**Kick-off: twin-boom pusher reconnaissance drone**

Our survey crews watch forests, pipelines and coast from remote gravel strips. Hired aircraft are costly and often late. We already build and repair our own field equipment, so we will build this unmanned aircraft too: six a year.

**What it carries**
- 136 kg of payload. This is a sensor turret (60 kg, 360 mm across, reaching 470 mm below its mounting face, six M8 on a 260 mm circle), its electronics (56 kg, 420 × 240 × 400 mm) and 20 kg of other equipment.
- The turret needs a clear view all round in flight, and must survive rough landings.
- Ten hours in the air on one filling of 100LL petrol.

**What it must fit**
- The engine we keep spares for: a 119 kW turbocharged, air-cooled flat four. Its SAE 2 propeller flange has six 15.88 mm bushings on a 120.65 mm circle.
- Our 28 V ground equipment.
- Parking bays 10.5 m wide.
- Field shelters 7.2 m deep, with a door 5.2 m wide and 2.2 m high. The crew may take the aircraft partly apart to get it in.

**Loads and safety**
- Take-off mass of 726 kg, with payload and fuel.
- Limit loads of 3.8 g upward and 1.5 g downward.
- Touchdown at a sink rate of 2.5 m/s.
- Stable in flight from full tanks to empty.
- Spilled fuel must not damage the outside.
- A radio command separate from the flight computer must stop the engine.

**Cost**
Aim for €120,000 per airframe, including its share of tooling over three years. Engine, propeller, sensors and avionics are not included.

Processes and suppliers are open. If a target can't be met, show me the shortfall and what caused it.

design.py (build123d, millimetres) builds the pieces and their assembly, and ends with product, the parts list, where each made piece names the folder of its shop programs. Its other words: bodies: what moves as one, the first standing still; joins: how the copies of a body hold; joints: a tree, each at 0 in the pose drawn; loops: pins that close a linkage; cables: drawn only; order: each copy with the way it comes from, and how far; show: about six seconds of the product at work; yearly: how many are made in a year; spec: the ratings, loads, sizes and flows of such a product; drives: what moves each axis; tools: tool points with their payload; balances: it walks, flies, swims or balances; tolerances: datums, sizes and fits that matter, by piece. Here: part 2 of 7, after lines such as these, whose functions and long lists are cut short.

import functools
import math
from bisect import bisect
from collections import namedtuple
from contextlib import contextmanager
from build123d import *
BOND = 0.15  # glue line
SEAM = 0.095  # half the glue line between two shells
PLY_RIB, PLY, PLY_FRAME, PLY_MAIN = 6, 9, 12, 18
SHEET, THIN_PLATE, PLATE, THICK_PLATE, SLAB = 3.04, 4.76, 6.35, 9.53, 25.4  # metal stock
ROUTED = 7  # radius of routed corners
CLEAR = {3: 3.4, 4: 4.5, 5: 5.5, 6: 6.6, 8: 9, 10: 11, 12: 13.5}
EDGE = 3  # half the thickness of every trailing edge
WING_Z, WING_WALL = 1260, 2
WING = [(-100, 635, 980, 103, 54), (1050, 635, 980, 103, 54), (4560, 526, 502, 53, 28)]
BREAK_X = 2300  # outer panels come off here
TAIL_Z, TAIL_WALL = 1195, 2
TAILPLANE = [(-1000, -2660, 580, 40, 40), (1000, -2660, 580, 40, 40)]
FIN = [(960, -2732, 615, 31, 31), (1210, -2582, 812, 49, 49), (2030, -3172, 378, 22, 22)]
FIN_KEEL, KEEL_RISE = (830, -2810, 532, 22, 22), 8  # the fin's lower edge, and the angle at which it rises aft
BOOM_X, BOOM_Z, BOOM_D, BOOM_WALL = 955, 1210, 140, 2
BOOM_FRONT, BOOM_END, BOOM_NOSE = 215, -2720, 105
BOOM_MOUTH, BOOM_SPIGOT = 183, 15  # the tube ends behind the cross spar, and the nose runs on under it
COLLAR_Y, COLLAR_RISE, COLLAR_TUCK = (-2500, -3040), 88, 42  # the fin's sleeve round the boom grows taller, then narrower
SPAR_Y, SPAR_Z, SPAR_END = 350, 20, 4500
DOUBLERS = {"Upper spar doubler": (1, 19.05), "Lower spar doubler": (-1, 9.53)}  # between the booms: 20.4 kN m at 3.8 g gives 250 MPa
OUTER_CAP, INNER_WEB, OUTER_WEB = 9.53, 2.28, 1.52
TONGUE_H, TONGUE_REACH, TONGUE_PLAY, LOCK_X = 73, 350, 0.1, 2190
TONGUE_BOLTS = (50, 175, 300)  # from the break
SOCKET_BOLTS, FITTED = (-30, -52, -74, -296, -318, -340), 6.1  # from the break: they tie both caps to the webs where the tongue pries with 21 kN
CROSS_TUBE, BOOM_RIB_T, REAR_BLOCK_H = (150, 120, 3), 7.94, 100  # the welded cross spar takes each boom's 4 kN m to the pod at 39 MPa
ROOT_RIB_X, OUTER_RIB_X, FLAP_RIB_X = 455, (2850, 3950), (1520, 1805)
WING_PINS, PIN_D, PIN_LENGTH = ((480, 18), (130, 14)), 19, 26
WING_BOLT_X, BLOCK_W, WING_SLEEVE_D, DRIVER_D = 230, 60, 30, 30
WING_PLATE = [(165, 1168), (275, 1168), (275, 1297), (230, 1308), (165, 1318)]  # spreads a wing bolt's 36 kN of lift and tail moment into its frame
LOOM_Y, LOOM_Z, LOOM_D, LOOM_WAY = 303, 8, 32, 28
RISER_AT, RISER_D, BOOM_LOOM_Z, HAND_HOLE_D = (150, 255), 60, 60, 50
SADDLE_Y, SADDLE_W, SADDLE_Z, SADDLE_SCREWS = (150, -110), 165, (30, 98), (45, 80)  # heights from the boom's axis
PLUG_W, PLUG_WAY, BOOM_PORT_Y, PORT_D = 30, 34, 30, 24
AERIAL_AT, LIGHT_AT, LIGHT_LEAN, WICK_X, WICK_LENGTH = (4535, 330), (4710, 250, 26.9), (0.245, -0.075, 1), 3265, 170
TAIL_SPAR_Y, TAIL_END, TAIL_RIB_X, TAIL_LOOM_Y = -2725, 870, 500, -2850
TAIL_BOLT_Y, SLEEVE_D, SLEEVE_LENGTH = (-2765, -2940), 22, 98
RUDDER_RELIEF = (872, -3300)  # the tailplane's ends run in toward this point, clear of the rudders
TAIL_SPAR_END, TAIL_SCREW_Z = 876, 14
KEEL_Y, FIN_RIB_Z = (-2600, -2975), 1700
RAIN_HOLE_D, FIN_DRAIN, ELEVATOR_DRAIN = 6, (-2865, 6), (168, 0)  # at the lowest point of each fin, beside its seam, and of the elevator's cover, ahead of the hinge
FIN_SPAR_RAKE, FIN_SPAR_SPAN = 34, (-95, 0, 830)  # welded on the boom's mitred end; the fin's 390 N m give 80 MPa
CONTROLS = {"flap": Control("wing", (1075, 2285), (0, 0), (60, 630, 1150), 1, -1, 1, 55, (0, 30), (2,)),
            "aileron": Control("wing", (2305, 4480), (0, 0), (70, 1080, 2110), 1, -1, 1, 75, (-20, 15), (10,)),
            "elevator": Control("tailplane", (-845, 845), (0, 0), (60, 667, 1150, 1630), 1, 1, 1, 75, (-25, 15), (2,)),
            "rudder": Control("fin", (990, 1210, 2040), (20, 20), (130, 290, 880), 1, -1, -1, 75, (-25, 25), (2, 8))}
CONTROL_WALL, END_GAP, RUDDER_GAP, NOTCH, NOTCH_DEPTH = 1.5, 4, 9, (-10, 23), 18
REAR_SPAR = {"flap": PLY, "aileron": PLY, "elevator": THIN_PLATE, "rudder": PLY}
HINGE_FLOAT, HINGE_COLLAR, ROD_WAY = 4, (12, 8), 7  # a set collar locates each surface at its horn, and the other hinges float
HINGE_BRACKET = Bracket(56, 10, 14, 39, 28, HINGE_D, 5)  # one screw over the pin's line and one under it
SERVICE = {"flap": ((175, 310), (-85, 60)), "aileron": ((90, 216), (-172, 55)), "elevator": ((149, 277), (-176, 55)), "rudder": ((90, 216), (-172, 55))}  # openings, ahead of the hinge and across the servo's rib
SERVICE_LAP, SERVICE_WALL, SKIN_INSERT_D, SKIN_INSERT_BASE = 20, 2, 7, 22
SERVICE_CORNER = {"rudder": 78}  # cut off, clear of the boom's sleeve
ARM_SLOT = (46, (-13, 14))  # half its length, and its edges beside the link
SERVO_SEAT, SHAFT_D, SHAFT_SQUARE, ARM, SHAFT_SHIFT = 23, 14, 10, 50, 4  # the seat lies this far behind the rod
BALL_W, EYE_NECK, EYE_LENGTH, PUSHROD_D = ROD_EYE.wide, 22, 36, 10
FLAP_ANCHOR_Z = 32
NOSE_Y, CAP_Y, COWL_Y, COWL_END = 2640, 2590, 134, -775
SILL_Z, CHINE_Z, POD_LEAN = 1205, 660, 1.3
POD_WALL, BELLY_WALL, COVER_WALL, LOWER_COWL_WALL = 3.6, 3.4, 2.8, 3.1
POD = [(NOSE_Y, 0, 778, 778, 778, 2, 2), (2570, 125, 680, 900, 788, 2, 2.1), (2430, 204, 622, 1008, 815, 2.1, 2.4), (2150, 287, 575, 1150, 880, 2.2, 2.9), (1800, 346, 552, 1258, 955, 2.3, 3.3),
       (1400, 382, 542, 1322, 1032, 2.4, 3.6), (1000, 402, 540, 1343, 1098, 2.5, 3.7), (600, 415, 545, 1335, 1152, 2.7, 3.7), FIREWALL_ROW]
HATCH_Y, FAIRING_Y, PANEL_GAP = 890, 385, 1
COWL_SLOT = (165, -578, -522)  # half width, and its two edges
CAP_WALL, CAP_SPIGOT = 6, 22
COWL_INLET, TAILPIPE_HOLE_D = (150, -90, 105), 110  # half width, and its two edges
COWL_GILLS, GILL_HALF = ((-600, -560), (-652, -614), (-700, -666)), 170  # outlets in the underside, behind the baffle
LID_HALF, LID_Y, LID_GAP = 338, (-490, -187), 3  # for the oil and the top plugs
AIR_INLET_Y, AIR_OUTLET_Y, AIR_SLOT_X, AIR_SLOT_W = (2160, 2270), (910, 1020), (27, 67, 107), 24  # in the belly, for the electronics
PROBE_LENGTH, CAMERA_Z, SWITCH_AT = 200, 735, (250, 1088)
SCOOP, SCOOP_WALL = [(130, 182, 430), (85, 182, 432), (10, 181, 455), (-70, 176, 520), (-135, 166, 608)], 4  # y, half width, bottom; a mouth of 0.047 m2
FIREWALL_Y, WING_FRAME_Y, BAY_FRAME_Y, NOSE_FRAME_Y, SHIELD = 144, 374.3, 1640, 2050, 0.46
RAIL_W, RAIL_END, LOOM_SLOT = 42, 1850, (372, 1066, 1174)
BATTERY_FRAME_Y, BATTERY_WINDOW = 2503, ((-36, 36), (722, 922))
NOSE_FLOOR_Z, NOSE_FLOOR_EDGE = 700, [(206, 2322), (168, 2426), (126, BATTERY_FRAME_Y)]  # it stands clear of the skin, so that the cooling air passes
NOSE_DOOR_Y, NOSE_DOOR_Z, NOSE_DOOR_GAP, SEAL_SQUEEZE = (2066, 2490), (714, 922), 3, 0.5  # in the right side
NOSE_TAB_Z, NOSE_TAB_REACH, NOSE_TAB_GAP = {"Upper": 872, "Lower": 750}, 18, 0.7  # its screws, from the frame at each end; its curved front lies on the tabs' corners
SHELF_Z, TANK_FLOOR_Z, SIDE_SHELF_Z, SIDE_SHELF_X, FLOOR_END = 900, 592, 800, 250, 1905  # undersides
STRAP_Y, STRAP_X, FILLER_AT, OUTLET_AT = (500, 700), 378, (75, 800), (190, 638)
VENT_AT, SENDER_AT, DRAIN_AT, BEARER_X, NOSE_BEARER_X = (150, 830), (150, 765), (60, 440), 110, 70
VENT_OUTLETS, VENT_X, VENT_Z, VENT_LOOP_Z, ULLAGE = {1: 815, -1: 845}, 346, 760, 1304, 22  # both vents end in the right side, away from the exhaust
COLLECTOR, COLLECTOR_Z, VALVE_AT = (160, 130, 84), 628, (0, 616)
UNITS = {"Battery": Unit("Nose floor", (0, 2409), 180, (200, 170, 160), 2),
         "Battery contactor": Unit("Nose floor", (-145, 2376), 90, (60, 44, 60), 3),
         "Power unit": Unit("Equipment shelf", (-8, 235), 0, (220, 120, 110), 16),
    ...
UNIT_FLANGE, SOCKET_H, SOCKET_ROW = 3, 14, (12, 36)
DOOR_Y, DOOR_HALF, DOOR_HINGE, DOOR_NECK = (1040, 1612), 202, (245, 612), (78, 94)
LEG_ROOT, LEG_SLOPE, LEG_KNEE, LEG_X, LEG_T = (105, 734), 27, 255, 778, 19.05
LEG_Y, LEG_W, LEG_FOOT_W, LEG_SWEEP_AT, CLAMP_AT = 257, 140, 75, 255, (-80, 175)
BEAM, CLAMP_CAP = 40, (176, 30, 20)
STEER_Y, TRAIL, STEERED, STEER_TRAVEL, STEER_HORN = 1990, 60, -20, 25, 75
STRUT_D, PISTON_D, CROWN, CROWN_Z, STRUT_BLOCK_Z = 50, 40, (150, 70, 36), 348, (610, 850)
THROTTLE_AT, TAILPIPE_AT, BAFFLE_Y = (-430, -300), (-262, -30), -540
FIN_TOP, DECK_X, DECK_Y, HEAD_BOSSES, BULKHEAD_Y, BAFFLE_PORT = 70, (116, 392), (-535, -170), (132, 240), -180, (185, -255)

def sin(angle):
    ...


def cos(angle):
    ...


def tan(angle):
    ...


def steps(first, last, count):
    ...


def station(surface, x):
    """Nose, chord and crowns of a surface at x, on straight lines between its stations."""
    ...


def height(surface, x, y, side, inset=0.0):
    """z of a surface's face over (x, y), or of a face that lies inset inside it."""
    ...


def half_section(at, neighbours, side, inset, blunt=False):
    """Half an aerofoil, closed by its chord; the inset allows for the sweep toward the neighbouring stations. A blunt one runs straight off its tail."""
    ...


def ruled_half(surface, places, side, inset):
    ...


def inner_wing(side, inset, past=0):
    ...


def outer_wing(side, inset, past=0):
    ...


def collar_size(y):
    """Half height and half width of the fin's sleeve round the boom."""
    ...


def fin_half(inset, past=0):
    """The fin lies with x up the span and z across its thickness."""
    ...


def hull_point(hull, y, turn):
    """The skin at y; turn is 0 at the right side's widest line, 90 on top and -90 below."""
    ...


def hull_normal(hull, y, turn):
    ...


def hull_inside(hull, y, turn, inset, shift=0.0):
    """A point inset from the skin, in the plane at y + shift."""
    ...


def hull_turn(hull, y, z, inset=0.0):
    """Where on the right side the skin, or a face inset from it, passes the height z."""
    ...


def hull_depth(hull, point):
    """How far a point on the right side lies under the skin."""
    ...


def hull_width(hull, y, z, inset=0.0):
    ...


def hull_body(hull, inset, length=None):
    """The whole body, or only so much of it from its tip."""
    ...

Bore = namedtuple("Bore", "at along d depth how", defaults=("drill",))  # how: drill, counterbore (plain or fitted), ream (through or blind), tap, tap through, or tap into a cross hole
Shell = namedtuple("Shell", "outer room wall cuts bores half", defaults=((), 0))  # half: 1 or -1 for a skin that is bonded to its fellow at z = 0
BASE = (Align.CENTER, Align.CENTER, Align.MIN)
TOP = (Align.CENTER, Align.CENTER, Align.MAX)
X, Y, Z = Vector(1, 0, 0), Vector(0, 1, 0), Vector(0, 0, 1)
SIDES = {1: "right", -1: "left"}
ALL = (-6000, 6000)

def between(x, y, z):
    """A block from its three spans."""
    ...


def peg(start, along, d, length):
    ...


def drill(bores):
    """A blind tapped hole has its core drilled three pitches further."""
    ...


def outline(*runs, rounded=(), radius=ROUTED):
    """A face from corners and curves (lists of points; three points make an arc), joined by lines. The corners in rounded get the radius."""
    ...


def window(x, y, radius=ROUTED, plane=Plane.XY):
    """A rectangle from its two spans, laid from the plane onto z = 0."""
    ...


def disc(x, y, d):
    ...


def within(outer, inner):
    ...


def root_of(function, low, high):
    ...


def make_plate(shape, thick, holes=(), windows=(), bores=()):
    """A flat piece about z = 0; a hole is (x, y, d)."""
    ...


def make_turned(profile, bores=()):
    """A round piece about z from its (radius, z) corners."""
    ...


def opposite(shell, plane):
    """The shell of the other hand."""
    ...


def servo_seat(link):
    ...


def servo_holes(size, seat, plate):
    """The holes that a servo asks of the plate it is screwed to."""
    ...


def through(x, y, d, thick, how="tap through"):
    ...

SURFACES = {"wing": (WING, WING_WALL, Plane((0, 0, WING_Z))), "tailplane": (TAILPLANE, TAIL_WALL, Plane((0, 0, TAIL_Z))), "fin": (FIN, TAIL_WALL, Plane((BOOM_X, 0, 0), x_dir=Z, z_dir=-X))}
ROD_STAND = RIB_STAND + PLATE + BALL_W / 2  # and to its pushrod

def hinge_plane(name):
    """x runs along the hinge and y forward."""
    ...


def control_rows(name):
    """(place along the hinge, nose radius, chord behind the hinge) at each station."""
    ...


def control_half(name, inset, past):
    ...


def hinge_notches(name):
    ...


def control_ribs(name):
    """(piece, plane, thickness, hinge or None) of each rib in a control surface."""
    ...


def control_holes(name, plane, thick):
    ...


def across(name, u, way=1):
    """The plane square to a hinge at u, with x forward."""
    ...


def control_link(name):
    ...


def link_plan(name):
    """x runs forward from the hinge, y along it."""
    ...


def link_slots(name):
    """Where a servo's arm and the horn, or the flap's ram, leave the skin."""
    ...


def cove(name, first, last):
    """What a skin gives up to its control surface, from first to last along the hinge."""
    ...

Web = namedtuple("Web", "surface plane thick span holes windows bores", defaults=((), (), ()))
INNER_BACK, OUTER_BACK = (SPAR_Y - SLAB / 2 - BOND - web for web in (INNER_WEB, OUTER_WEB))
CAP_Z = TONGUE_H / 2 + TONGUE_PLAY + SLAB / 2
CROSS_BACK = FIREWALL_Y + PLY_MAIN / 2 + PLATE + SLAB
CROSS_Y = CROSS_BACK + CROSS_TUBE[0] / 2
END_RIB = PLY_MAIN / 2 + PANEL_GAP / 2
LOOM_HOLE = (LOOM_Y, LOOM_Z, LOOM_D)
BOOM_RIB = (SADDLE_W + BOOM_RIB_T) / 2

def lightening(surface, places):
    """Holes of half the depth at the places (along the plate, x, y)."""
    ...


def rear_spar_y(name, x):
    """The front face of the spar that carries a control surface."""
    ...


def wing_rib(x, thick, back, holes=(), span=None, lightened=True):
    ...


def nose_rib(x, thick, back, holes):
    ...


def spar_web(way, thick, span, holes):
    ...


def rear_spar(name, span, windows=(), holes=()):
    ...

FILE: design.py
def fin_spar():
    """It lies on the boom's end, and the keel plate passes through it."""
    plane = Plane((BOOM_Z, BOOM_END, 0), x_dir=(cos(FIN_SPAR_RAKE), -sin(FIN_SPAR_RAKE), 0), z_dir=(-sin(FIN_SPAR_RAKE), -cos(FIN_SPAR_RAKE), 0))
    reach = (BOOM_D / 2 - BOOM_WALL) / cos(FIN_SPAR_RAKE)
    slot = window((-reach, reach + THIN_PLATE * tan(FIN_SPAR_RAKE)), (-PLATE / 2 - BOND, PLATE / 2 + BOND), 0)
    return Web("fin", plane.offset(THIN_PLATE / 2), THIN_PLATE, FIN_SPAR_SPAN, [(380, 0, 32), (510, 0, 28), (700, 0, 22)], [slot])


def fin_spar_back(x):
    return BOOM_END - THIN_PLATE / cos(FIN_SPAR_RAKE) - (x - BOOM_Z) * tan(FIN_SPAR_RAKE)


def square_rib(name, u, first, front_y, holes=()):
    """A rib square to a hinge, which ends at front_y; holes are given at (y, z)."""
    plane = across(name, u)

    def ahead(y, z=0):
        return (y - plane.origin.Y - z * plane.z_dir.Y) / plane.x_dir.Y
    return Web(CONTROLS[name].surface, plane, PLY_RIB, (first, min(ahead(front_y, way * PLY_RIB / 2) for way in (1, -1))), [(ahead(y), z - plane.origin.Z, d) for y, z, d in holes])


def servo_rib(name, front_y, holes):
    control, link = CONTROLS[name], control_link(name)
    web = square_rib(name, control.hinges[control.horn] + control.way * (ROD_STAND - SERVO_SEAT + PLY_RIB / 2), HINGE_BRACKET.reach + REAR_SPAR[name], front_y, holes)
    heads = [(web.span[0], way * HINGE_BRACKET.pitch / 2, 18) for way in (1, -1)]  # scallops over the bracket's screws
    return web._replace(holes=[*web.holes, *heads, *servo_holes(link.servo, servo_seat(link), web.plane)])


def flap_anchor():
    """The actuator's rear eye, in the plane of its ram."""
    plane, y = control_link("flap").plane, INNER_BACK - HINGE_BRACKET.reach
    rise = FLAP_ANCHOR_Z - plane.origin.Z
    return plane.from_local_coords(((y - plane.origin.Y - rise * plane.y_dir.Y) / plane.x_dir.Y, rise, 0))


def anchor_bracket():
    return Plane(flap_anchor() - X * (BALL_W + HINGE_BRACKET.lug) / 2)


def socket_bolts():
    return [(BREAK_X + x, SPAR_Z + way * CAP_Z) for x in SOCKET_BOLTS for way in (1, -1)]


@functools.cache
def webs():
    tail_back, tail_front, tail_loom = rear_spar_y("elevator", 0), TAIL_SPAR_Y - THIN_PLATE / 2, (TAIL_LOOM_Y, 0, LOOM_D)
    tail_screws, tail_middle = [(side * (TAIL_END - THICK_PLATE / 2), way * TAIL_SCREW_Z, CLEAR[5]) for side in SIDES for way in (1, -1)], CONTROLS["elevator"].stations[1]
    tail_bores = [*(through(y, 0, 8, THICK_PLATE) for y in TAIL_BOLT_Y), *(Bore((y, z * TAIL_SCREW_Z, 0), X * way, 5, 14, "tap") for y, way in ((tail_back, 1), (tail_front, -1)) for z in (1, -1))]
    saddle_holes = [(y, BOOM_Z - WING_Z + z, CLEAR[6]) for y in SADDLE_Y for z in SADDLE_SCREWS]
    anchor, ram, aileron = anchor_bracket().origin, CONTROLS["flap"].hinges[1] + ROD_STAND, control_rows("aileron")[-1][0]
    bush = [(y, z, PIN_D + 6.1) for y, z in WING_PINS]
    anchor_holes = [(anchor.X, anchor.Z + way * HINGE_BRACKET.pitch / 2, CLEAR[5]) for way in (1, -1)]
    inner_holes = [(WING_BOLT_X, SPAR_Z, CLEAR[12]), *((x, SPAR_Z, 50) for x in (50, 150, 600, 740, 1180, 1320, 1460, 1860)), *((x, z, FITTED) for x, z in socket_bolts())]
    outer_holes = [*((BREAK_X + x, SPAR_Z, CLEAR[8]) for x in TONGUE_BOLTS), *lightening("wing", [(x, x, SPAR_Y) for x in range(2760, SPAR_END, 180)])]
    inner_span, outer_span = (SEAM, WING[1][0], BREAK_X - PANEL_GAP / 2), (BREAK_X + PANEL_GAP / 2, SPAR_END)
    return {
        "Inner front web": spar_web(1, INNER_WEB, inner_span, inner_holes),
        "Inner rear web": spar_web(-1, INNER_WEB, inner_span, inner_holes + anchor_holes),
        "Outer front web": spar_web(1, OUTER_WEB, outer_span, outer_holes),
        "Outer rear web": spar_web(-1, OUTER_WEB, outer_span, outer_holes),
        "Root rib": wing_rib(ROOT_RIB_X, PLY, CROSS_BACK, span=(-310, CROSS_BACK)),
        "Boom rib": wing_rib(BOOM_X - BOOM_RIB, BOOM_RIB_T, INNER_BACK, [LOOM_HOLE, *saddle_holes], (-310, INNER_BACK)),
        "Root nose rib": nose_rib(ROOT_RIB_X, PLY, INNER_BACK, [(430, 22, 76), (525, 18, 60)]),
        "Flap bay rib": wing_rib(FLAP_RIB_X[0], PLY_RIB, INNER_BACK, [LOOM_HOLE]),
        "Flap ram rib": wing_rib(FLAP_RIB_X[1], PLY_RIB, INNER_BACK, [LOOM_HOLE]),
        "Inner end rib": wing_rib(BREAK_X - END_RIB, PLY_MAIN, INNER_BACK, [LOOM_HOLE, bush[1], (220, 16, 60)], lightened=False),
        "Inner end nose rib": nose_rib(BREAK_X - END_RIB, PLY_MAIN, INNER_BACK, [bush[0], (415, 20, 60)]),
        "Outer root rib": wing_rib(BREAK_X + END_RIB, PLY_MAIN, OUTER_BACK, [LOOM_HOLE, bush[1], (220, 16, 60)], lightened=False),
        "Outer root nose rib": nose_rib(BREAK_X + END_RIB, PLY_MAIN, OUTER_BACK, [bush[0], (415, 20, 60)]),
        "Mid rib": wing_rib(OUTER_RIB_X[0], PLY_RIB, OUTER_BACK, [LOOM_HOLE]),
        "Outer rib": wing_rib(OUTER_RIB_X[1], PLY_RIB, OUTER_BACK, [LOOM_HOLE]),
        "Outer nose rib": nose_rib(OUTER_RIB_X[1], PLY_RIB, OUTER_BACK, [(430, 13, 44)]),
        "Aileron servo rib": servo_rib("aileron", OUTER_BACK, [LOOM_HOLE]),
        "Tip rib": square_rib("aileron", aileron + END_GAP + PLY_RIB / 2, -95, OUTER_BACK, [LOOM_HOLE, (235, 11, 36)]),
        "Flap spar": rear_spar("flap", (-24.9, 1231), [window((ram - 14, ram + 14), (-90, -26))]),
        "Aileron spar": rear_spar("aileron", (1, aileron + END_GAP)),
        "Tailplane spar": Web("tailplane", Plane.XZ.offset(-TAIL_SPAR_Y), THIN_PLATE, (-TAIL_SPAR_END, TAIL_SPAR_END), tail_screws),
        "Elevator spar": rear_spar("elevator", (tail_middle - TAIL_SPAR_END, tail_middle + TAIL_SPAR_END), holes=[(tail_middle + x, z, d) for x, z, d in tail_screws]),
        "Tailplane rib": Web("tailplane", Plane.YZ.offset(TAIL_RIB_X), PLY_RIB, (tail_back, tail_front), [tail_loom, (-2785, 0, 40), (-2920, 0, 40)]),
        "Tailplane end rib": Web("tailplane", Plane.YZ.offset(TAIL_END - THICK_PLATE / 2), THICK_PLATE, (tail_back, tail_front), [tail_loom, (-2805, 0, 36), (-2895, 0, 36)], bores=tail_bores),
        "Elevator servo rib": servo_rib("elevator", tail_front, [(-2935, 0, 36)]),
        "Fin spar": fin_spar(),
        "Rudder spar": rear_spar("rudder", (20, 212, 1080), holes=[(620, 0, 20)]),
        "Rudder servo rib": servo_rib("rudder", -2844, [(-2910, 0, 36)]),
        "Fin rib": Web("fin", Plane.YZ.offset(FIN_RIB_Z), PLY_RIB, (rear_spar_y("rudder", FIN_RIB_Z - PLY_RIB / 2), fin_spar_back(FIN_RIB_Z + PLY_RIB / 2)), [(-3110, 0, 34), (-3190, 0, 34)]),
        "Fin foot rib": Web("fin", Plane.YZ.offset(CONTROLS["rudder"].stations[0] - RUDDER_GAP - PLY_RIB / 2), PLY_RIB, (-3310, -2745), [(-2860, 0, 32), (-2950, 0, 32)])}


INNER_CAP = (2 * BREAK_X - PANEL_GAP, SLAB, SLAB)
INNER_CAP_BORES = [*(Bore((way * LOCK_X, 0, SLAB / 2), -Z, CLEAR[8], SLAB) for way in (1, -1)), *(Bore((way * (BREAK_X + x), SLAB / 2, 0), -Y, FITTED, SLAB) for x in SOCKET_BOLTS for way in (1, -1))]
OUTER_CAP_SIZE = (SPAR_END - BREAK_X - 2, SLAB, OUTER_CAP)
BLOCK, REAR_BLOCK = (BLOCK_W, TONGUE_H, SLAB), (BLOCK_W, REAR_BLOCK_H, SLAB)
BLOCK_BORES = [through(0, 0, 12, SLAB)]
CROSS_LENGTH, CROSS_FLOOR = 2 * (BOOM_X - BOOM_RIB) - BOOM_RIB_T, -CROSS_TUBE[1] / 2
CROSS_BORES = [Bore((side * RISER_AT[0], RISER_AT[1] - CROSS_Y, CROSS_FLOOR), Z, RISER_D, CROSS_TUBE[2] + 2) for side in SIDES]
STUB_BORES = [Bore((0, LOOM_Y - CROSS_Y, CROSS_FLOOR), Z, HAND_HOLE_D, CROSS_TUBE[2] + 2), Bore((0, -CROSS_TUBE[0] / 2, BOOM_LOOM_Z - SPAR_Z), Y, PORT_D, CROSS_TUBE[2] + 2)]
WING_SLEEVE_BORES = [Bore((0, 0, PLY_MAIN), -Z, 12.2, PLY_MAIN)]
WING_PLATE_BORES = [through(WING_BOLT_X, WING_Z + SPAR_Z, 12.2, PLATE, "drill")]
TONGUE_BORES = [Bore((LOCK_X - BREAK_X, -TONGUE_H / 2, 0), Y, 8, 22, "tap"), *(through(x, 0, CLEAR[8], SLAB, "drill") for x in TONGUE_BOLTS)]


def doubler_size(name):
    return 2 * WING[1][0], SLAB, DOUBLERS[name][1]


def make_wing_plate():
    return make_plate(outline(*WING_PLATE, rounded=WING_PLATE), PLATE, bores=WING_PLATE_BORES)


def make_cross_tube(length, bores):
    wide, high, wall = CROSS_TUBE
    with BuildPart() as tube:
        with BuildSketch(Plane.YZ):
            RectangleRounded(wide, high, 2 * wall)
            RectangleRounded(wide - 2 * wall, high - 2 * wall, wall, mode=Mode.SUBTRACT)
        extrude(amount=length / 2, both=True)
        drill(bores)
    return tube.part


def outer_cap(face):
    """The middle plane of an outer spar cap."""
    first, last = (Vector(x, SPAR_Y, height(WING, x, SPAR_Y, face, WING_WALL + 0.8 + OUTER_CAP / 2)) for x in (BREAK_X + 1, SPAR_END - 1))
    return Plane((first + last) / 2, x_dir=last - first, z_dir=(last - first).cross(Y))


def make_tongue():
    """It slides into the centre wing's spar box. In the outer one it fills the depth, and is bonded to both caps and bolted through the webs."""
    def edge(face):
        cap, half = outer_cap(face).offset(-face * (OUTER_CAP / 2 + SEAM)), face * TONGUE_H / 2
        under = [(x, cap.origin.Z - SPAR_Z + (BREAK_X + x - cap.origin.X) * cap.x_dir.Z / cap.x_dir.X) for x in (30, TONGUE_REACH)]
        return [(-TONGUE_REACH, half - 5 * face), (15 - TONGUE_REACH, half), (3, half), *under]
    lower, upper = edge(-1), edge(1)
    return make_plate(outline(*lower, *upper[::-1], rounded=(lower[2], upper[2]), radius=8), SLAB, [(x, 0, 36) for x in (-290, -225, -160, 112, 238)], bores=TONGUE_BORES)


# The pin is bonded in the outer rib's bush with the panel offered up; z = 0 is that rib's face
PIN_HEAD = -PLY_MAIN - 3
WING_PIN = [(0, PIN_HEAD - 4), (14, PIN_HEAD - 4), (14, PIN_HEAD), (PIN_D / 2, PIN_HEAD), (PIN_D / 2, PIN_LENGTH - 5), (PIN_D / 2 - 2, PIN_LENGTH), (0, PIN_LENGTH)]
SADDLE_BORES = [Bore((0, SADDLE_Z[1], 0), -Y, 10, SADDLE_Z[1] - BOOM_D / 2 + 1, "tap through"), *(Bore((way * SADDLE_W / 2, z, 0), X * -way, 6, 16, "tap") for z in SADDLE_SCREWS for way in (1, -1))]


def make_saddle():
    with BuildPart() as saddle:
        with BuildSketch(Plane.XY.offset(-SLAB / 2)):
            with Locations((0, SADDLE_Z[0])):
                Rectangle(SADDLE_W, SADDLE_Z[1] - SADDLE_Z[0], align=(Align.CENTER, Align.MIN))
            Circle(BOOM_D / 2 + 0.05, mode=Mode.SUBTRACT)
        extrude(amount=SLAB)
        drill(SADDLE_BORES)
    return saddle.part


# ---------------------------------------------------------------- wing and tail skins

def both_sides(half):
    """A curve from its right half, which starts on the middle line."""
    return [(-x, y) for x, y in half[:0:-1]] + half


def body_cuts(face):
    """Where the fairing and the cowl pass through the centre wing's skin."""
    nose, tail, gap, cuts = WING[0][1], WING[0][1] - WING[0][2], 1.5, {}
    for name, hull, edge, inner, far in (("fairing", "pod", nose - 4 * (face > 0), 2 * SPAR_Y - INNER_BACK, nose + 80), ("cowl", "cowl", tail + 2 * EDGE, FIREWALL_Y + PLY_MAIN / 2 + PLATE + gap, tail - 80)):
        if face > 0:
            def meets(turn):
                y = root_of(lambda y: hull_inside(hull, y, turn, -gap).Z - WING_Z - height(WING, 0, y, 1, WING_WALL), FAIRING_Y if hull == "pod" else COWL_Y, edge)
                return hull_inside(hull, y, turn, -gap).X, y
            lowest = hull_turn(hull, edge, WING_Z, -gap)
            half = [meets(90 + (lowest - 90) * share) for share in steps(0, 1, 16)]
            flare = half[-1][0] + (2 if hull == "cowl" else 240)
            cuts[name] = outline(both_sides(half), (flare, far), (-flare, far))
        else:
            side = [(hull_width(hull if y < COWL_Y else "pod", y, WING_Z + height(WING, 0, y, -1), -gap), y) for y in steps(inner, edge - math.copysign(6, edge), 9)]
            cuts[name] = outline((-80, inner), side, (side[-1][0] - 8 * (hull == "pod"), far), (-80, far), rounded=side[:1])
    return cuts


def boom_cut(face):
    """The slot in which a boom lies."""
    radius, tail = BOOM_D / 2 + 2, WING[0][1] - WING[0][2] + 2 * EDGE

    def rise(y):
        return WING_Z - BOOM_Z + height(WING, BOOM_X, y, face, WING_WALL * (face > 0))
    if face > 0:
        half = [(radius * sin(turn), root_of(lambda y: rise(y) - radius * cos(turn), tail, 0)) for turn in steps(0, math.degrees(math.acos(rise(tail) / radius)), 7)]
    else:
        half = [(radius * sin(turn), BOOM_FRONT + (BOOM_NOSE + 2) * cos(turn)) for turn in steps(0, 90, 7)] + [(math.sqrt(radius**2 - max(rise(y), 0) ** 2), y) for y in steps(BOOM_FRONT - 25, tail, 12)]
    return outline([(BOOM_X + x, y) for x, y in both_sides(half)], (BOOM_X + half[-1][0], tail - 80), (BOOM_X - half[-1][0], tail - 80))


def skin_seat(rows, x, y, face):
    here, outward, forward = (Vector(a, b, height(rows, a, b, face)) for a, b in ((x, y), (x + 1, y), (x, y + 1)))
    return Plane(here, x_dir=outward - here, z_dir=(outward - here).cross(forward - here) * face)


def aerial_seat():
    return skin_seat(WING, *AERIAL_AT, 1).offset(SEAM / 2)


def service_opening(name, lap=0):
    """With a lap, the outline of its cover."""
    ((back, front), (first, last)), cut = SERVICE[name], SERVICE_CORNER.get(name, 0)
    back, front, first, last = back - lap, front + lap, first - lap / 2, last + lap / 2
    corners = [tuple(link_plan(name).from_local_coords(p))[:2] for p in dict.fromkeys(((back, first), (front, first), (front, last - cut), (front - cut, last), (back, last)))]
    return outline(*corners, rounded=corners, radius=14 if lap else ROUTED)


def service_seats(name, face=-1):
    """Under the four screws of a drive's cover, on the lower or outboard skin."""
    (back, front), (first, last) = SERVICE[name]
    rows = (back - SKIN_INSERT_BASE / 2 - 1, 0), (front + SKIN_INSERT_BASE / 2 + 1, SERVICE_CORNER.get(name, 0))
    spots = [link_plan(name).from_local_coords((x, y)) for x, cut in rows for y in (first + 14, last - 14 - cut)]
    return [skin_seat(SURFACES[CONTROLS[name].surface][0], p.X, p.Y, face) for p in spots]


def service_bores(name, face=-1):
    return [Bore(seat.offset(1).origin, -seat.z_dir, SKIN_INSERT_D + 0.1, 5) for seat in service_seats(name, face)]


def make_service_cover(name, side=1):
    rows, plan = SURFACES[CONTROLS[name].surface][0], service_opening(name, SERVICE_LAP)
    span, sections = plan.bounding_box(), []
    for x in steps(span.min.X - 3, span.max.X + 3, 4):
        inner, outer = ([(y, height(rows, x, y, -1, -lift)) for y in steps(span.min.Y - 3, span.max.Y + 3, 9)] for lift in (BOND, BOND + SERVICE_WALL))
        sections.append(Plane.YZ.offset(x) * outline(inner, outer[::-1]))
    with BuildPart() as cover:
        loft(sections)
        extrude(plan, 100, dir=-Z, mode=Mode.INTERSECT)
        if name in ("aileron", "rudder"):  # the arm's slot is open aft, so the cover comes off with the pushrod in place
            extrude(window((0, control_link(name).shaft[0] + ARM_SLOT[0]), ARM_SLOT[1], plane=link_plan(name)), 100, dir=-Z, mode=Mode.SUBTRACT)
        if name == "elevator":  # rain comes in by the arm's slot on top
            drill([Bore(link_plan(name).from_local_coords(ELEVATOR_DRAIN), -Z, RAIN_HOLE_D, 100)])
        drill([Bore(seat.origin, seat.z_dir, CLEAR[4], 5) for seat in service_seats(name)])
        if side < 0:
            mirror(about=Plane.XY if name == "rudder" else Plane.YZ, mode=Mode.REPLACE)
    return cover.part


def light_seat():
    return Plane(LIGHT_AT, z_dir=LIGHT_LEAN)


def wing_shell(panel, face, side):
    if panel == "inner":
        body, bores = inner_wing, []
        kink, tail = WING[1][0], WING[1][1] - WING[1][2]
        cuts = {"swept edge": outline((kink - 80, tail - 14), (kink + 70, tail + 16), (kink + 70, tail - 60), (kink - 80, tail - 60)), "flap cove": cove("flap", -END_GAP, 1400), "boom slot": boom_cut(face), **{f"{name} opening": cut for name, cut in body_cuts(face).items()}}
        if face < 0:
            cuts.update({**link_slots("flap"), "lock bolt hole": disc(LOCK_X, SPAR_Y, 20), "loom hole": disc(*RISER_AT, RISER_D), "service opening": service_opening("flap")})
            bores = service_bores("flap")
    else:
        body, cuts = outer_wing, {"aileron cove": cove("aileron", -200, control_rows("aileron")[-1][0] + END_GAP)}
        bores = [Bore(seat.offset(10).origin, -seat.z_dir, 12.1, 25) for seat in (aerial_seat(), light_seat())] if face > 0 else service_bores("aileron")
        if face < 0:
            cuts.update({**link_slots("aileron"), "service opening": service_opening("aileron")})
    shell = Shell(body(face, 0), body(face, WING_WALL, 60), WING_WALL, cuts, bores, face)
    return shell if side > 0 else opposite(shell, Plane.YZ)


def tailplane_shell(face):
    def end(y):
        return BOOM_X - 1.5 - max(collar_size(y)[1], height(FIN, BOOM_Z, y, 1))
    ends = [(end(y), y) for y in steps(TAILPLANE[0][1] + 60, COLLAR_Y[1], 23)]
    cuts = {f"{SIDES[side]} end": outline([(side * x, y) for x, y in ends], (side * RUDDER_RELIEF[0], RUDDER_RELIEF[1]), (side * 1100, RUDDER_RELIEF[1]), (side * 1100, ends[0][1])) for side in SIDES}
    cuts = {**cuts, **link_slots("elevator")} if face > 0 else {"service opening": service_opening("elevator"), **cuts}
    cuts["elevator cove"] = cove("elevator", -END_GAP, control_rows("elevator")[-1][0] + END_GAP)
    return Shell(*(ruled_half(TAILPLANE, (-BOOM_X - past, BOOM_X + past), face, inset) for inset, past in ((0, 0), (TAIL_WALL, 40))), TAIL_WALL, cuts, service_bores("elevator") * (face < 0), face)


def fin_shell(face, side):
    """face is 1 for the inboard skin."""
    top, radius, _ = control_rows("rudder")[-1]
    cuts = {"rudder cove": cove("rudder", -100, 1300), "tip relief": window((top - 26, top + 60), (-20, radius + 3), plane=hinge_plane("rudder"))}
    holes = [(y, SLEEVE_D + 0.225 if face > 0 else 16) for y in TAIL_BOLT_Y] + [(TAIL_LOOM_Y, 16)] * (face > 0)
    bores = [Bore((TAIL_Z, y, 80), -Z, d, 40) for y, d in holes]
    if face < 0:
        cuts.update({**link_slots("rudder"), "service opening": service_opening("rudder")})
        bores += [*service_bores("rudder", 1), Bore((FIN_KEEL[0] - 15, *FIN_DRAIN), X, RAIN_HOLE_D, 15)]
    shell = Shell(fin_half(0), fin_half(TAIL_WALL, 20), TAIL_WALL, cuts, bores, 1)
    return shell if face * side > 0 else opposite(shell, Plane.XY)


# ---------------------------------------------------------------- foam cores
# Each is poured into its closed shell in the bonding jig. It flows through the ribs' holes; formers keep the drives' bays, the looms' ways and the hinge rods' bores free

Core = namedtuple("Core", "surface places walls ribs rooms")  # the foam lies on the side that each wall looks to


def rib_room(plane, thick, span, holes):
    return Solid.extrude(plane.offset(-thick / 2) * (window(span, (-150, 150), 0) - [disc(x, y, d - 0.4) for x, y, d in holes]).face(), plane.z_dir * thick)


def web_face(piece, toward):
    web = webs()[piece]
    way = web.plane.z_dir * math.copysign(1, web.plane.z_dir.dot(toward))
    return Plane(web.plane.origin + way * web.thick / 2, z_dir=way)


def bracket_rooms(name):
    """Round the screw heads before a rear spar."""
    front, half = HINGE_BRACKET.reach + REAR_SPAR[name], HINGE_BRACKET.pitch / 2
    return [peg(hinge_plane(name).from_local_coords((u, front - 1, z)), hinge_plane(name).y_dir, 16, 6) for u in CONTROLS[name].hinges for z in (half, -half)]

@functools.cache
def cores():
    def along(first, last, y, z, d):
        return peg((first, y, z), X, d, last - first)

    def spar_bolts(spots, d):
        return [peg((x, SPAR_Y - 28, z), Y, d, 56) for x, z in spots]
    boom_in, boom_out, end, root = (BOOM_X - BOOM_RIB - BOOM_RIB_T / 2, BOOM_X + BOOM_RIB + BOOM_RIB_T / 2, *(BREAK_X + way * (END_RIB + PLY_MAIN / 2) for way in (-1, 1)))
    inner, outer = spar_bolts(socket_bolts(), 13), spar_bolts([(BREAK_X + x, SPAR_Z) for x in TONGUE_BOLTS], 17)
    (front_pin, rear_pin), loom = ([along(end - 11, root + 11, y, z, 36)] for y, z in WING_PINS), [along(boom_out - 1, SPAR_END, LOOM_Y, LOOM_Z, LOOM_WAY), along(end - 4, root + 4, LOOM_Y, LOOM_Z, 42)]
    saddles = [along(boom_in - 4, boom_out + 4, y, BOOM_Z - WING_Z + z, 12) for y in SADDLE_Y for z in SADDLE_SCREWS]
    cross = between(ALL, (CROSS_BACK, SPAR_Y), (SPAR_Z + CROSS_FLOOR, SPAR_Z - CROSS_FLOOR))
    ram = Solid.extrude(Plane.YZ.offset(FLAP_RIB_X[0] + 20) * outline((-60, -90), (SPAR_Y, -90), (SPAR_Y, 72), (-60, 20)), X * (FLAP_RIB_X[1] - FLAP_RIB_X[0] - 40))
    aileron = [link_plan("aileron") * between((0, 300), (-235, 75), (-30, 100)), *loom, *bracket_rooms("aileron")]
    inner_back, outer_back, tail_end = web_face("Inner rear web", -Y), web_face("Outer rear web", -Y), TAIL_END - THICK_PLATE - 5
    return {
        "Inner nose core": Core("wing", (ROOT_RIB_X + PLY / 2, WING[1][0], end), [web_face("Inner front web", Y)], (), [*inner, *front_pin]),
        "Root core": Core("wing", (ROOT_RIB_X + PLY / 2, boom_in), [inner_back, Plane((0, webs()["Root rib"].span[0], 0), z_dir=Y)], (), [cross, *saddles]),
        "Flap bay core": Core("wing", (boom_out, WING[1][0], end), [inner_back, web_face("Flap spar", Y)], ("Flap bay rib", "Flap ram rib"),
                              [ram, *inner, *rear_pin, *loom, *saddles, along(boom_out - 1, boom_out + 3, LOOM_Y, LOOM_Z, 42), *bracket_rooms("flap")]),
        "Outer nose core": Core("wing", (root, SPAR_END), [web_face("Outer front web", Y)], ("Outer nose rib",), [*outer, *front_pin]),
        "Mid core": Core("wing", (root, OUTER_RIB_X[1]), [outer_back, web_face("Aileron spar", Y), web_face("Aileron servo rib", -X)], ("Mid rib",), [*outer, *rear_pin, *aileron]),
        "Tip core": Core("wing", (OUTER_RIB_X[0], SPAR_END), [outer_back, web_face("Aileron spar", Y), web_face("Aileron servo rib", X), web_face("Tip rib", -X)], ("Outer rib",), aileron),
        "Tailplane core": Core("tailplane", (-tail_end, tail_end), [web_face("Tailplane spar", -Y), web_face("Elevator spar", Y)], ("Tailplane rib", "Elevator servo rib"),
                               [link_plan("elevator") * between((124, 330), (-240, 75), (-60, 60)), along(-TAIL_END, -300, TAIL_LOOM_Y, 0, LOOM_WAY), *bracket_rooms("elevator")]),
        "Fin core": Core("fin", (BOOM_Z + 170, FIN[-1][0] - 10), [web_face("Rudder spar", Y)], ("Fin spar", "Fin rib"),
                         [link_plan("rudder") * between((0, 347), (-200, 300), (-60, 60)), *bracket_rooms("rudder")])}


def core_section(rows, x, inset):
    flanks = [half_section(station(rows, x), [station(rows, x + 1)], side, inset).edges().filter_by(GeomType.BSPLINE)[0] for side in (1, -1)]
    return Wire([*flanks, Edge.make_line(*(min(edge @ 0, edge @ 1, key=lambda p: p.Y) for edge in flanks))])


def make_core(name, side=1):
    core = cores()[name]
    rows, wall, _ = SURFACES[core.surface]
    ribs = [rib_room(web.plane, web.thick, (web.span[0] - 20, web.span[-1] + 20 * (web.plane.z_dir.X > 0.9)), web.holes) for web in map(webs().get, core.ribs)]
    if core.surface == "tailplane":
        ribs.append(ribs[0].mirror(Plane.YZ))
    with BuildPart() as foam:
        add(Solid.make_loft([core_section(rows, x, wall + BOND) for x in core.places], ruled=True))
        for face in core.walls:
            split(bisect_by=face)
        add([*ribs, *core.rooms], mode=Mode.SUBTRACT)
        if side < 0:
            mirror(about=Plane.YZ, mode=Mode.REPLACE)
    return foam.part


def make_control_core(name):
    *ribs, root, tip = (rib[1:3] for rib in control_ribs(name))
    rooms = [*(rib_room(plane, thick, (-400, 100), control_holes(name, plane, thick)) for plane, thick in ribs), *(Solid.extrude(notch.translate(Z * -60), Z * 120) for notch in hinge_notches(name))]
    half = control_half(name, CONTROL_WALL + BOND, 60 * any(CONTROLS[name].skews))
    with BuildPart() as foam:
        add(half.fuse(half.mirror(Plane.XY), glue=True))
        split(bisect_by=root[0].offset(root[1] / 2))
        split(bisect_by=tip[0].offset(-tip[1] / 2), keep=Keep.BOTTOM)
        add([*rooms, peg((-100, 0, 0), X, ROD_WAY, 2400)], mode=Mode.SUBTRACT)
    return foam.part


# ---------------------------------------------------------------- booms and fittings

BOOM_BORE, BOOM_LENGTH = BOOM_D - 2 * BOOM_WALL, BOOM_MOUTH - BOOM_END
BOOM_BORES = [*(Bore((BOOM_D / 2, 0, y - BOOM_END), -X, 10.5, BOOM_D) for y in SADDLE_Y), Bore((BOOM_D / 2, 0, BOOM_PORT_Y - BOOM_END), -X, PORT_D, 10)]
PLUG_R = BOOM_BORE / 2 - 0.1
PLUG = [(0, -PLUG_W / 2), (PLUG_R - 1, -PLUG_W / 2), (PLUG_R, 1 - PLUG_W / 2), (PLUG_R, PLUG_W / 2 - 1), (PLUG_R - 1, PLUG_W / 2), (0, PLUG_W / 2)]
PLUG_BORES = [*(Bore((way * PLUG_R, 0, 0), X * -way, 10.5, PLUG_R + 1) for way in (1, -1)), *(through(0, way * PLUG_WAY, 44, PLUG_W, "drill") for way in (1, -1))]


def make_boom():
    with BuildPart() as boom:
        with BuildSketch(Plane.XY.offset(-BOOM_D)):
            Circle(BOOM_D / 2)
            Circle(BOOM_BORE / 2, mode=Mode.SUBTRACT)
        extrude(amount=BOOM_LENGTH + BOOM_D)
        split(bisect_by=Plane((0, 0, 0), z_dir=(sin(FIN_SPAR_RAKE), 0, cos(FIN_SPAR_RAKE))))
        drill(BOOM_BORES)
    return boom.part


def make_boom_nose():
    """z = 0 is the tube's mouth and x is up; it is open where it lies under the cross spar."""
    def dome(inset):
        return [((BOOM_D / 2 - inset) * cos(turn), BOOM_FRONT - BOOM_MOUTH + (BOOM_NOSE - inset) * sin(turn)) for turn in steps(0, 90, 13)]
    spigot, radius = BOOM_BORE / 2 - BOND, BOOM_D / 2
    with BuildPart() as nose:
        revolve(Plane.XZ * outline((radius, 0), dome(0), dome(4)[::-1], (spigot - 3, 2), (spigot - 3, -BOOM_SPIGOT), (spigot - 1, -BOOM_SPIGOT), (spigot, 1 - BOOM_SPIGOT), (spigot, 0)), Axis.Z)
        add(between((WING_Z + SPAR_Z + CROSS_FLOOR - BOOM_Z - 1, radius + 1), ALL, (0, 200)), mode=Mode.SUBTRACT)
    return nose.part


def make_connector(d, length, flange_d, plug=0):
    """A sealed panel connector; the flange stands on z = 0 with the mated plug on it, and the body goes down."""
    top = [(d / 2, 3), (d / 2, 3 + plug), (0, 3 + plug)] if plug else [(0, 3)]
    return make_turned([(0, -length), (d / 2 - 0.5, -length), (d / 2 - 0.05, 0.5 - length), (d / 2 - 0.05, 0), (flange_d / 2, 0), (flange_d / 2, 3), *top])


def make_keel_plate():
    """Bonded in the boom's end, it carries the tailplane's two sleeves."""
    half = BOOM_BORE / 2 - BOND - 0.05
    holes = [*((TAIL_Z, y, SLEEVE_D + 0.1) for y in TAIL_BOLT_Y), (BOOM_Z, -2670, 70), (BOOM_Z, TAIL_LOOM_Y, 84)]
    return make_plate(window((BOOM_Z - half, BOOM_Z + half), KEEL_Y[::-1], 15), PLATE, holes)


def make_aerial():
    with BuildPart() as aerial:
        for z, y, chord, thick in ((4, 0, 84, 13), (95, -26, 32, 6)):
            with BuildSketch(Plane((0, y, z))):
                Ellipse(thick / 2, chord / 2)
        loft()
        with BuildSketch():
            Ellipse(13, 50)
        extrude(amount=4)
        Cylinder(6, 20, align=TOP)  # socket
    return aerial.part


def make_tip_light():
    with BuildPart() as light:
        with Locations((0, 0, 5)):
            Sphere(13, arc_size1=0, align=BASE)
        Cylinder(13, 5, align=BASE)
        Cylinder(6, 14, align=TOP)
    return light.part


# ---------------------------------------------------------------- pod: shells and their tabs

BACK, FRONT = COWL_Y + PANEL_GAP / 2, CAP_Y - SEAM
SILL_TOP = SILL_Z - PANEL_GAP / 2
PANELS = {"side": ("pod", POD_WALL, (SEAM, 600), (WING_FRAME_Y + SEAM, FRONT), (CHINE_Z + SEAM, SILL_TOP)),
          "belly": ("pod", BELLY_WALL, ALL, (BACK, FRONT), (0, CHINE_Z - SEAM)),
          "door": ("pod", POD_WALL, (1, DOOR_HALF - 7), (DOOR_Y[0] + 1, DOOR_Y[1] - 1), (0, CHINE_Z)),
          "bay door": ("pod", POD_WALL, (200, 600), (BACK, WING_FRAME_Y - PANEL_GAP), (CHINE_Z + PANEL_GAP, SILL_TOP)),  # to the breakers, servo board, brake cylinder, fuel valve and leg clamps
          "nose door": ("pod", POD_WALL, (50, 600), NOSE_DOOR_Y, NOSE_DOOR_Z),  # to the battery and the avionics
          "fairing": ("pod", POD_WALL, ALL, (FAIRING_Y, HATCH_Y - PANEL_GAP / 2), (SILL_TOP + 2 * SEAM, 2000)),
          "hatch": ("pod", COVER_WALL, ALL, (HATCH_Y + PANEL_GAP / 2, FRONT), (SILL_TOP + PANEL_GAP, 2000)),
          "upper cowl": ("cowl", COVER_WALL, ALL, (COWL_END, BACK - PANEL_GAP), (SILL_TOP + PANEL_GAP, 2000)),
          "cowl lid": ("cowl", COVER_WALL, (LID_GAP - LID_HALF, LID_HALF - LID_GAP), (LID_Y[0] + LID_GAP, LID_Y[1] - LID_GAP), (SILL_Z, 2000)),
          "lower cowl": ("cowl", LOWER_COWL_WALL, ALL, (COWL_END, BACK - PANEL_GAP), (0, SILL_TOP))}
SHIELD_Y = FIREWALL_Y - PLY_MAIN / 2 - SHIELD
# A tab takes one screw of a cover: (cover, y, turn, what it is bonded to, the face's y and the way it looks). On a shell it has 1 or -1 for a leg that points up or down, and no way.
TABS = {**{f"{name} hatch tab": ("hatch", HATCH_Y + 25, turn, "Tank frame", HATCH_Y + PLY_MAIN / 2, 1) for name, turn in (("Side", 32), ("Rear", 48), ("Top", 72))},
        **{f"{name} hatch tab": ("hatch", BAY_FRAME_Y - 22, turn, "Bay frame", BAY_FRAME_Y - PLY_FRAME / 2, -1) for name, turn in (("Front", 62), ("Crown", 80))},
        **{f"{name} firewall tab": ("lower cowl", SHIELD_Y - 17, turn, "Heat shield", SHIELD_Y, -1) for name, turn in (("Upper", -12.5), ("Middle", -23), ("Chine", -37), ("Lower", -60))},
        "Front cowl tab": ("upper cowl", -400, 5, "Lower cowl", -1, None), "Rear cowl tab": ("upper cowl", -570, 5, "Lower cowl", -1, None),
        **{f"{name} sill tab": ("lower cowl", y, -1.3, "Upper cowl", 1, None) for name, y in (("Front", 90), ("Middle", -60), ("Rear", -220))},
        "Front lid tab": ("cowl lid", BULKHEAD_Y - 24, 72, "Cowl bulkhead", BULKHEAD_Y - SHEET / 2, -1),
        "Side lid tab": ("cowl lid", -300, 50, "Upper cowl", -1, None), "Rear lid tab": ("cowl lid", -460, 49.5, "Upper cowl", -1, None),
        **{f"{level} {end} door tab": ("bay door", y + way * (PLY_MAIN / 2 + 20), turn, frame, y + way * PLY_MAIN / 2, way)
           for end, frame, y, way in (("rear", "Firewall", FIREWALL_Y, 1), ("front", "Wing frame", WING_FRAME_Y, -1)) for level, turn in (("Upper", -8), ("Middle", -28), ("Lower", -41))},
        **{f"{level} {end} nose tab": ("nose door", y + way * NOSE_TAB_REACH, hull_turn("pod", y + way * NOSE_TAB_REACH, z), frame, y, way)
           for end, frame, y, way in (("rear", "Nose frame", NOSE_FRAME_Y + PLY_MAIN / 2, 1), ("front", "Battery frame", BATTERY_FRAME_Y - PLY_FRAME / 2, -1)) for level, z in NOSE_TAB_Z.items()}}
TAB_W, TAB_LEG, TAB_TIP, TAB_FLAT, TAB_GAP = 18, 24, 8, 10, 0.25


def screwed_sides(cover):
    return (1,) if cover == "nose door" else SIDES


def on_skin(hull, y, turn):
    return Plane(hull_point(hull, y, turn), z_dir=hull_normal(hull, y, turn))


def tab_leg(angle, start, reach):
    """The (y, z) of the leg's outer face, so far past the bend."""
    return start - 2 * SHEET * sin(angle) - reach * cos(angle), 2 * SHEET * (cos(angle) - 1) - reach * sin(angle)


@functools.cache
@functools.cache
def tab_seat(name):
    """The tab's plane under its screw, the angle of its bend, and the y at which the bend starts. In a shell it is bent until its leg lies on the wall."""
    cover, y, turn, carrier, face_y, way = TABS[name]
    hull, wall = PANELS[cover][:2]
    skin = on_skin(hull, y, turn).offset(-wall - (NOSE_TAB_GAP if carrier == "Battery frame" else TAB_GAP))
    if way:
        lean = math.degrees(math.asin(way * skin.z_dir.Y))
        return Plane(skin.origin, x_dir=(Y * way).cross(skin.z_dir), z_dir=skin.z_dir), 90 + lean, (2 * SHEET * (1 + sin(lean)) - (skin.origin.Y - face_y) * way) / cos(lean)
    plane = Plane(skin.origin, x_dir=skin.z_dir.cross(hull_normal(hull, y, turn + 3.5 * face_y)), z_dir=skin.z_dir)
    wall = PANELS[carrier.lower()][1]

    def play(angle):
        return min(hull_depth(hull, plane.from_local_coords((x, *tab_leg(angle, -TAB_FLAT, reach)))) for x in (-TAB_W / 2, TAB_W / 2) for reach in (TAB_FLAT, TAB_LEG)) - wall - BOND / 3
    return plane, root_of(play, 0, 20), -TAB_FLAT


def tab_bores(name):
    """For a clinch nut; a tab on the hot side of the firewall is screwed on through its leg."""
    _, angle, start = tab_seat(name)
    leg = Bore(Vector(0, *tab_leg(angle, start, TAB_LEG - 8)), Vector(0, sin(angle), -cos(angle)), CLEAR[5], SHEET)
    return [Bore((0, 0, 0), -Z, 5.4, SHEET), *[leg] * (TABS[name][3] == "Heat shield")]


def tab_screws():
    """On the heat shield's right half."""
    return [tab_seat(name)[0].from_local_coords(bore.at) for name in TABS for bore in tab_bores(name)[1:]]


def make_tab(name):
    _, angle, start = tab_seat(name)

    def bend(radius):
        return [(start - radius * sin(turn), radius * cos(turn) - 2 * SHEET) for turn in (0, angle / 2, angle)]
    outer, inner = bend(2 * SHEET), bend(SHEET)
    ends = [(y - TAB_LEG * cos(angle), z - TAB_LEG * sin(angle)) for y, z in (outer[-1], inner[-1])]
    with BuildPart() as tab:
        extrude(Plane.YZ.offset(-TAB_W / 2) * outline((TAB_TIP, 0), outer, *ends, inner[::-1], (TAB_TIP, -SHEET)), TAB_W)
        drill(tab_bores(name))
    return tab.part


def switch_seat():
    return on_skin("pod", SWITCH_AT[0], hull_turn("pod", *SWITCH_AT))


def vent_outlet(y):
    return hull_point("pod", y, hull_turn("pod", y, VENT_Z))


def filler_top():
    return hull_point("pod", FILLER_AT[1], root_of(lambda turn: hull_point("pod", FILLER_AT[1], turn).X - FILLER_AT[0], 0, 90)).Z


def round_nose_door(gap, radius=ROUTED):
    """The door's outline from the side, so much larger all round."""
    return Plane.YZ * window(*((low - gap, high + gap) for low, high in (NOSE_DOOR_Y, NOSE_DOOR_Z)), radius)


def make_nose_door_seal():
    """It is bonded round the door's edge, and is squeezed in the opening."""
    with BuildPart() as seal:
        extrude(round_nose_door(NOSE_DOOR_GAP + SEAL_SQUEEZE, ROUTED + SEAL_SQUEEZE) - round_nose_door(0, 0), 600, dir=X)
        add(hull_body("pod", 0), mode=Mode.INTERSECT)
        add(hull_body("pod", POD_WALL), mode=Mode.SUBTRACT)
    return seal.part


def pod_shell(panel, side=1):
    hull, wall, *spans = PANELS[panel]
    cuts, holes = {}, [(on_skin(hull, y, turn), 4.5) for cover, y, turn, *_ in TABS.values() if cover == panel]
    bores = [Bore(Vector(s * p.origin.X, p.origin.Y, p.origin.Z) + way * -1, way, d, wall + 3) for p, d in holes for s in (SIDES if spans[0][0] < 0 else (1,)) for way in [Vector(-s * p.z_dir.X, -p.z_dir.Y, -p.z_dir.Z)]]
    if panel == "bay door" and side < 0:
        bores.append(Bore(switch_seat().origin + switch_seat().z_dir, -switch_seat().z_dir, 22, wall + 3))
    if panel == "side" and side > 0:
        bores = [Bore(vent_outlet(y) + X * 5, -X, 10, 16) for y in VENT_OUTLETS.values()]
        cuts = {"nose door opening": round_nose_door(NOSE_DOOR_GAP)}
    if panel == "fairing":
        bores = [Bore((s * FILLER_AT[0], FILLER_AT[1], filler_top() + 5), -Z, FILLER_COLLAR, 16) for s in SIDES]
    if panel == "belly":
        bores = [Bore((x, y, 540), Z, 26, 30) for x, y in (*((s * DRAIN_AT[0], DRAIN_AT[1]) for s in SIDES), (0, collector_plane().origin.Y))]  # for the sump drains
        cuts = {"turret opening": window((-DOOR_HALF, DOOR_HALF), DOOR_Y), "nose leg hole": disc(0, STEER_Y, STRUT_D + 20),
                **{f"{SIDES[s]} leg notch": window(sorted((s * 278, s * 420)), (LEG_Y - LEG_W / 2 - 22, LEG_Y + LEG_W / 2 + 4)) for s in SIDES},
                **{f"{SIDES[s]} air {end} {k}": window((s * x - AIR_SLOT_W / 2, s * x + AIR_SLOT_W / 2), span) for end, span in (("inlet", AIR_INLET_Y), ("outlet", AIR_OUTLET_Y)) for s in SIDES for k, x in enumerate(AIR_SLOT_X, 1)}}
    if panel == "upper cowl":
        cuts = {"cooling outlet": window((-COWL_SLOT[0], COWL_SLOT[0]), COWL_SLOT[1:], 20), "lid opening": window((-LID_HALF, LID_HALF), LID_Y)}
    if panel == "lower cowl":
        cuts = {"cooling inlet": window((-COWL_INLET[0], COWL_INLET[0]), COWL_INLET[1:], 30), "tailpipe hole": disc(*TAILPIPE_AT, TAILPIPE_HOLE_D),
                **{f"gill {k}": window((-GILL_HALF, GILL_HALF), span, 14) for k, span in enumerate(COWL_GILLS, 1)}}
    under = (POD_WALL - wall) * (panel == "belly")  # the belly is flush with the sides on its inside
    shell = Shell(hull_body(hull, under) & between(*spans), hull_body(hull, wall + under), wall, cuts, bores)
    return shell if side > 0 else opposite(shell, Plane.YZ)


def make_scoop():
    """It rams the cooling air into the lower cowl's inlet."""
    def body(inset):
        rows = [(SCOOP[0][0] + inset, *SCOOP[0][1:]), *SCOOP[1:-1], (SCOOP[-1][0] + inset, *SCOOP[-1][1:])]
        return Solid.make_loft([(Plane.XZ.offset(-y) * window((inset - half, half - inset), (bottom + inset, 680 + inset), 26 - inset)).outer_wire() for y, half, bottom in rows])
    with BuildPart() as scoop:
        add(body(0))
        add([body(SCOOP_WALL), hull_body("cowl", -BOND / 2)], mode=Mode.SUBTRACT)
    return scoop.part


def make_nose_cap():
    """With a spigot for the side shells, and a bulkhead for the probe and the camera."""
    length, back = NOSE_Y - CAP_Y, CAP_Y - CAP_WALL
    with BuildPart() as cap:
        add(hull_body("pod", 0, length - SEAM))
        add(hull_body("pod", POD_WALL + BOND, length + 2 * CAP_SPIGOT) & between(ALL, (CAP_Y - CAP_SPIGOT, CAP_Y + 2), ALL))
        add(hull_body("pod", POD_WALL + 4, length + 2 * CAP_SPIGOT) - between(ALL, (back, CAP_Y), ALL), mode=Mode.SUBTRACT)
        drill([Bore((0, back, POD[0][4]), Y, 18.2, 70), Bore((0, back, CAMERA_Z), Y, 24.4, 70), *(Bore((side * 48, back, POD[0][4]), Y, 36, CAP_WALL) for side in SIDES)])
    return cap.part


def make_probe():
    tip = NOSE_Y + PROBE_LENGTH - CAP_Y
    return make_turned([(0, -30), (6, -30), (6, -CAP_WALL), (9, -CAP_WALL), (9, 100), (6, 125), (6, tip - 14), (2.5, tip), (1.5, tip), (1.5, tip - 20), (0, tip - 20)])


def make_camera():
    with BuildPart() as camera:
        Box(44, 44, 50, align=TOP)
        fillet(camera.edges().filter_by(Axis.Z), 5)
        Cylinder(12, 20, align=BASE)
        Cylinder(7, 62, align=TOP)
    return camera.part


def make_master_switch():
    with BuildPart() as switch:
        Cylinder(10.95, 45, align=TOP)
        Cylinder(19, 4, align=BASE)
        Cylinder(7, 12, align=BASE)
        with Locations((0, 0, 12)):
            Box(34, 6, 12, align=BASE)
    return switch.part


# ---------------------------------------------------------------- pod: frames, longerons and decks

FRAMES = {"Firewall": (FIREWALL_Y, PLY_MAIN), "Heat shield": (SHIELD_Y + SHIELD / 2, SHIELD), "Wing frame": (WING_FRAME_Y, PLY_MAIN), "Tank frame": (HATCH_Y, PLY_MAIN), "Bay frame": (BAY_FRAME_Y, PLY_FRAME),
          "Nose frame": (NOSE_FRAME_Y, PLY_MAIN), "Battery frame": (BATTERY_FRAME_Y, PLY_FRAME), "Rear door frame": (DOOR_Y[0] - 2 - PLY / 2, PLY), "Front door frame": (DOOR_Y[1] + 3 + PLY / 2, PLY)}
RAILS = {"Upper longeron": (SILL_TOP - PLY_MAIN / 2, FIREWALL_Y + PLY_MAIN / 2, RAIL_END), "Lower longeron": (CHINE_Z, WING_FRAME_Y + PLY_MAIN / 2, NOSE_FRAME_Y - PLY_MAIN / 2)}
STEER_Z = STRUT_BLOCK_Z[1] + SLAB + 3.2 + PLATE + BALL_W / 2  # the steering rod
Deck = namedtuple("Deck", "z x frames tenons")  # underside, width, the frames behind and before it, the middles of its tenons
DECKS = {"Equipment shelf": Deck(SHELF_Z, (-392, 392), ("Firewall", "Wing frame"), (-300, 0, 300)), "Tank floor": Deck(TANK_FLOOR_Z, (-220, 220), ("Wing frame", "Tank frame"), (-185, -BEARER_X, 0, BEARER_X, 185)),
         "Side shelf right": Deck(SIDE_SHELF_Z, (SIDE_SHELF_X, 346), ("Tank frame", "Bay frame"), (298,)), "Side shelf left": Deck(SIDE_SHELF_Z, (-346, -SIDE_SHELF_X), ("Tank frame", "Bay frame"), (-298,)),
         "Payload floor": Deck(CHINE_Z + PLY_MAIN / 2, (-262, 262), ("Bay frame", None), (-120, 120)), "Steering shelf": Deck(STEER_Z - SERVO_SEAT, (72, 222), (None, "Nose frame"), (104, 190)),
         "Nose floor": Deck(NOSE_FLOOR_Z, (-NOSE_FLOOR_EDGE[0][0], NOSE_FLOOR_EDGE[0][0]), ("Nose frame", "Battery frame"), (-NOSE_BEARER_X, NOSE_BEARER_X))}
TENON, INSERT_D, MOUNT_INSERT_D = 50, 9, 18
FIREWALL_PORTS = {"fuel": (*VALVE_AT, 24.4), "power": (40, 1120, 44), "signal": (-40, 1120, 44)}
SHELF_PORT = (230, 330, 40)


def frame_plane(name):
    return Plane.XZ.offset(-FRAMES[name][0])


def frame_face(name, way):
    return FRAMES[name][0] + way * FRAMES[name][1] / 2


def deck_plane(name):
    return Plane.XY.offset(DECKS[name].z + PLY / 2)


def section_point(y, thick, turn):
    """The edge of a frame, where the tighter of its two faces meets the skin."""
    gap = BOND if thick >= PLY_FRAME and y < NOSE_FRAME_Y else BOND / 1.5
    point = min((hull_inside("pod", y + way * thick / 2, turn, POD_WALL + gap) for way in (1, -1)), key=lambda p: p.dot(hull_normal("pod", y, turn) * 1 - Y * hull_normal("pod", y, turn).Y))
    return point.X, point.Z


def rail_edge(name, y):
    return min(hull_width("pod", y, RAILS[name][0] + way * PLY_MAIN / 2, POD_WALL + BOND / 1.5) for way in (1, -1))


def unit_seat(name):
    deck, at, turn, *_ = UNITS[name]
    face = deck_plane(deck).offset(PLY / 2) if deck in DECKS else Plane.XZ.offset(-SHIELD_Y)
    return within(face, Plane(Location((*at, 0), turn)))


def unit_holes(name):
    long, wide, _ = UNITS[name].size
    return [(way * (long / 2 + 10), y) for way in (1, -1) for y in ((0,) if wide < 100 else (wide / 2 - 20, 20 - wide / 2))]


def unit_socket(name, k):
    long, _, high = UNITS[name].size
    row, place = divmod(k, SOCKET_ROW[0])
    return Vector((place + 0.5) / min(UNITS[name].sockets, SOCKET_ROW[0]) * long - long / 2, row * SOCKET_ROW[1], high + SOCKET_H)


def insert_holes(deck, plane):
    return [(*tuple(plane.to_local_coords(unit_seat(name).from_local_coords(at)))[:2], INSERT_D + 0.1) for name, unit in UNITS.items() if unit.deck == deck for at in unit_holes(name)]


def make_unit(name):
    """An electronics case or a pump: a flanged, ribbed body with its sockets on top."""
    long, wide, high = UNITS[name].size
    with BuildPart() as unit:
        with BuildSketch():
            RectangleRounded(long + 40, wide, 6)
            with Locations(*unit_holes(name)):
                Circle(CLEAR[5] / 2, mode=Mode.SUBTRACT)
        extrude(amount=UNIT_FLANGE)
        with BuildSketch():
            RectangleRounded(long, wide - 8, 8)
        extrude(amount=high)
        with GridLocations(long / 8, 1, 7, 1):
            Box(4, wide, high - 12, align=BASE)
        for k in range(UNITS[name].sockets):
            add(peg(unit_socket(name, k), -Z, 18, SOCKET_H))
    return unit.part


def beam_ends():
    return [leg_plane().from_local_coords((s, 0, (LEG_T + BEAM) / 2)) for s in CLAMP_AT]


def both(holes):
    return [(side * x, y, d) for x, y, d in holes for side in SIDES]
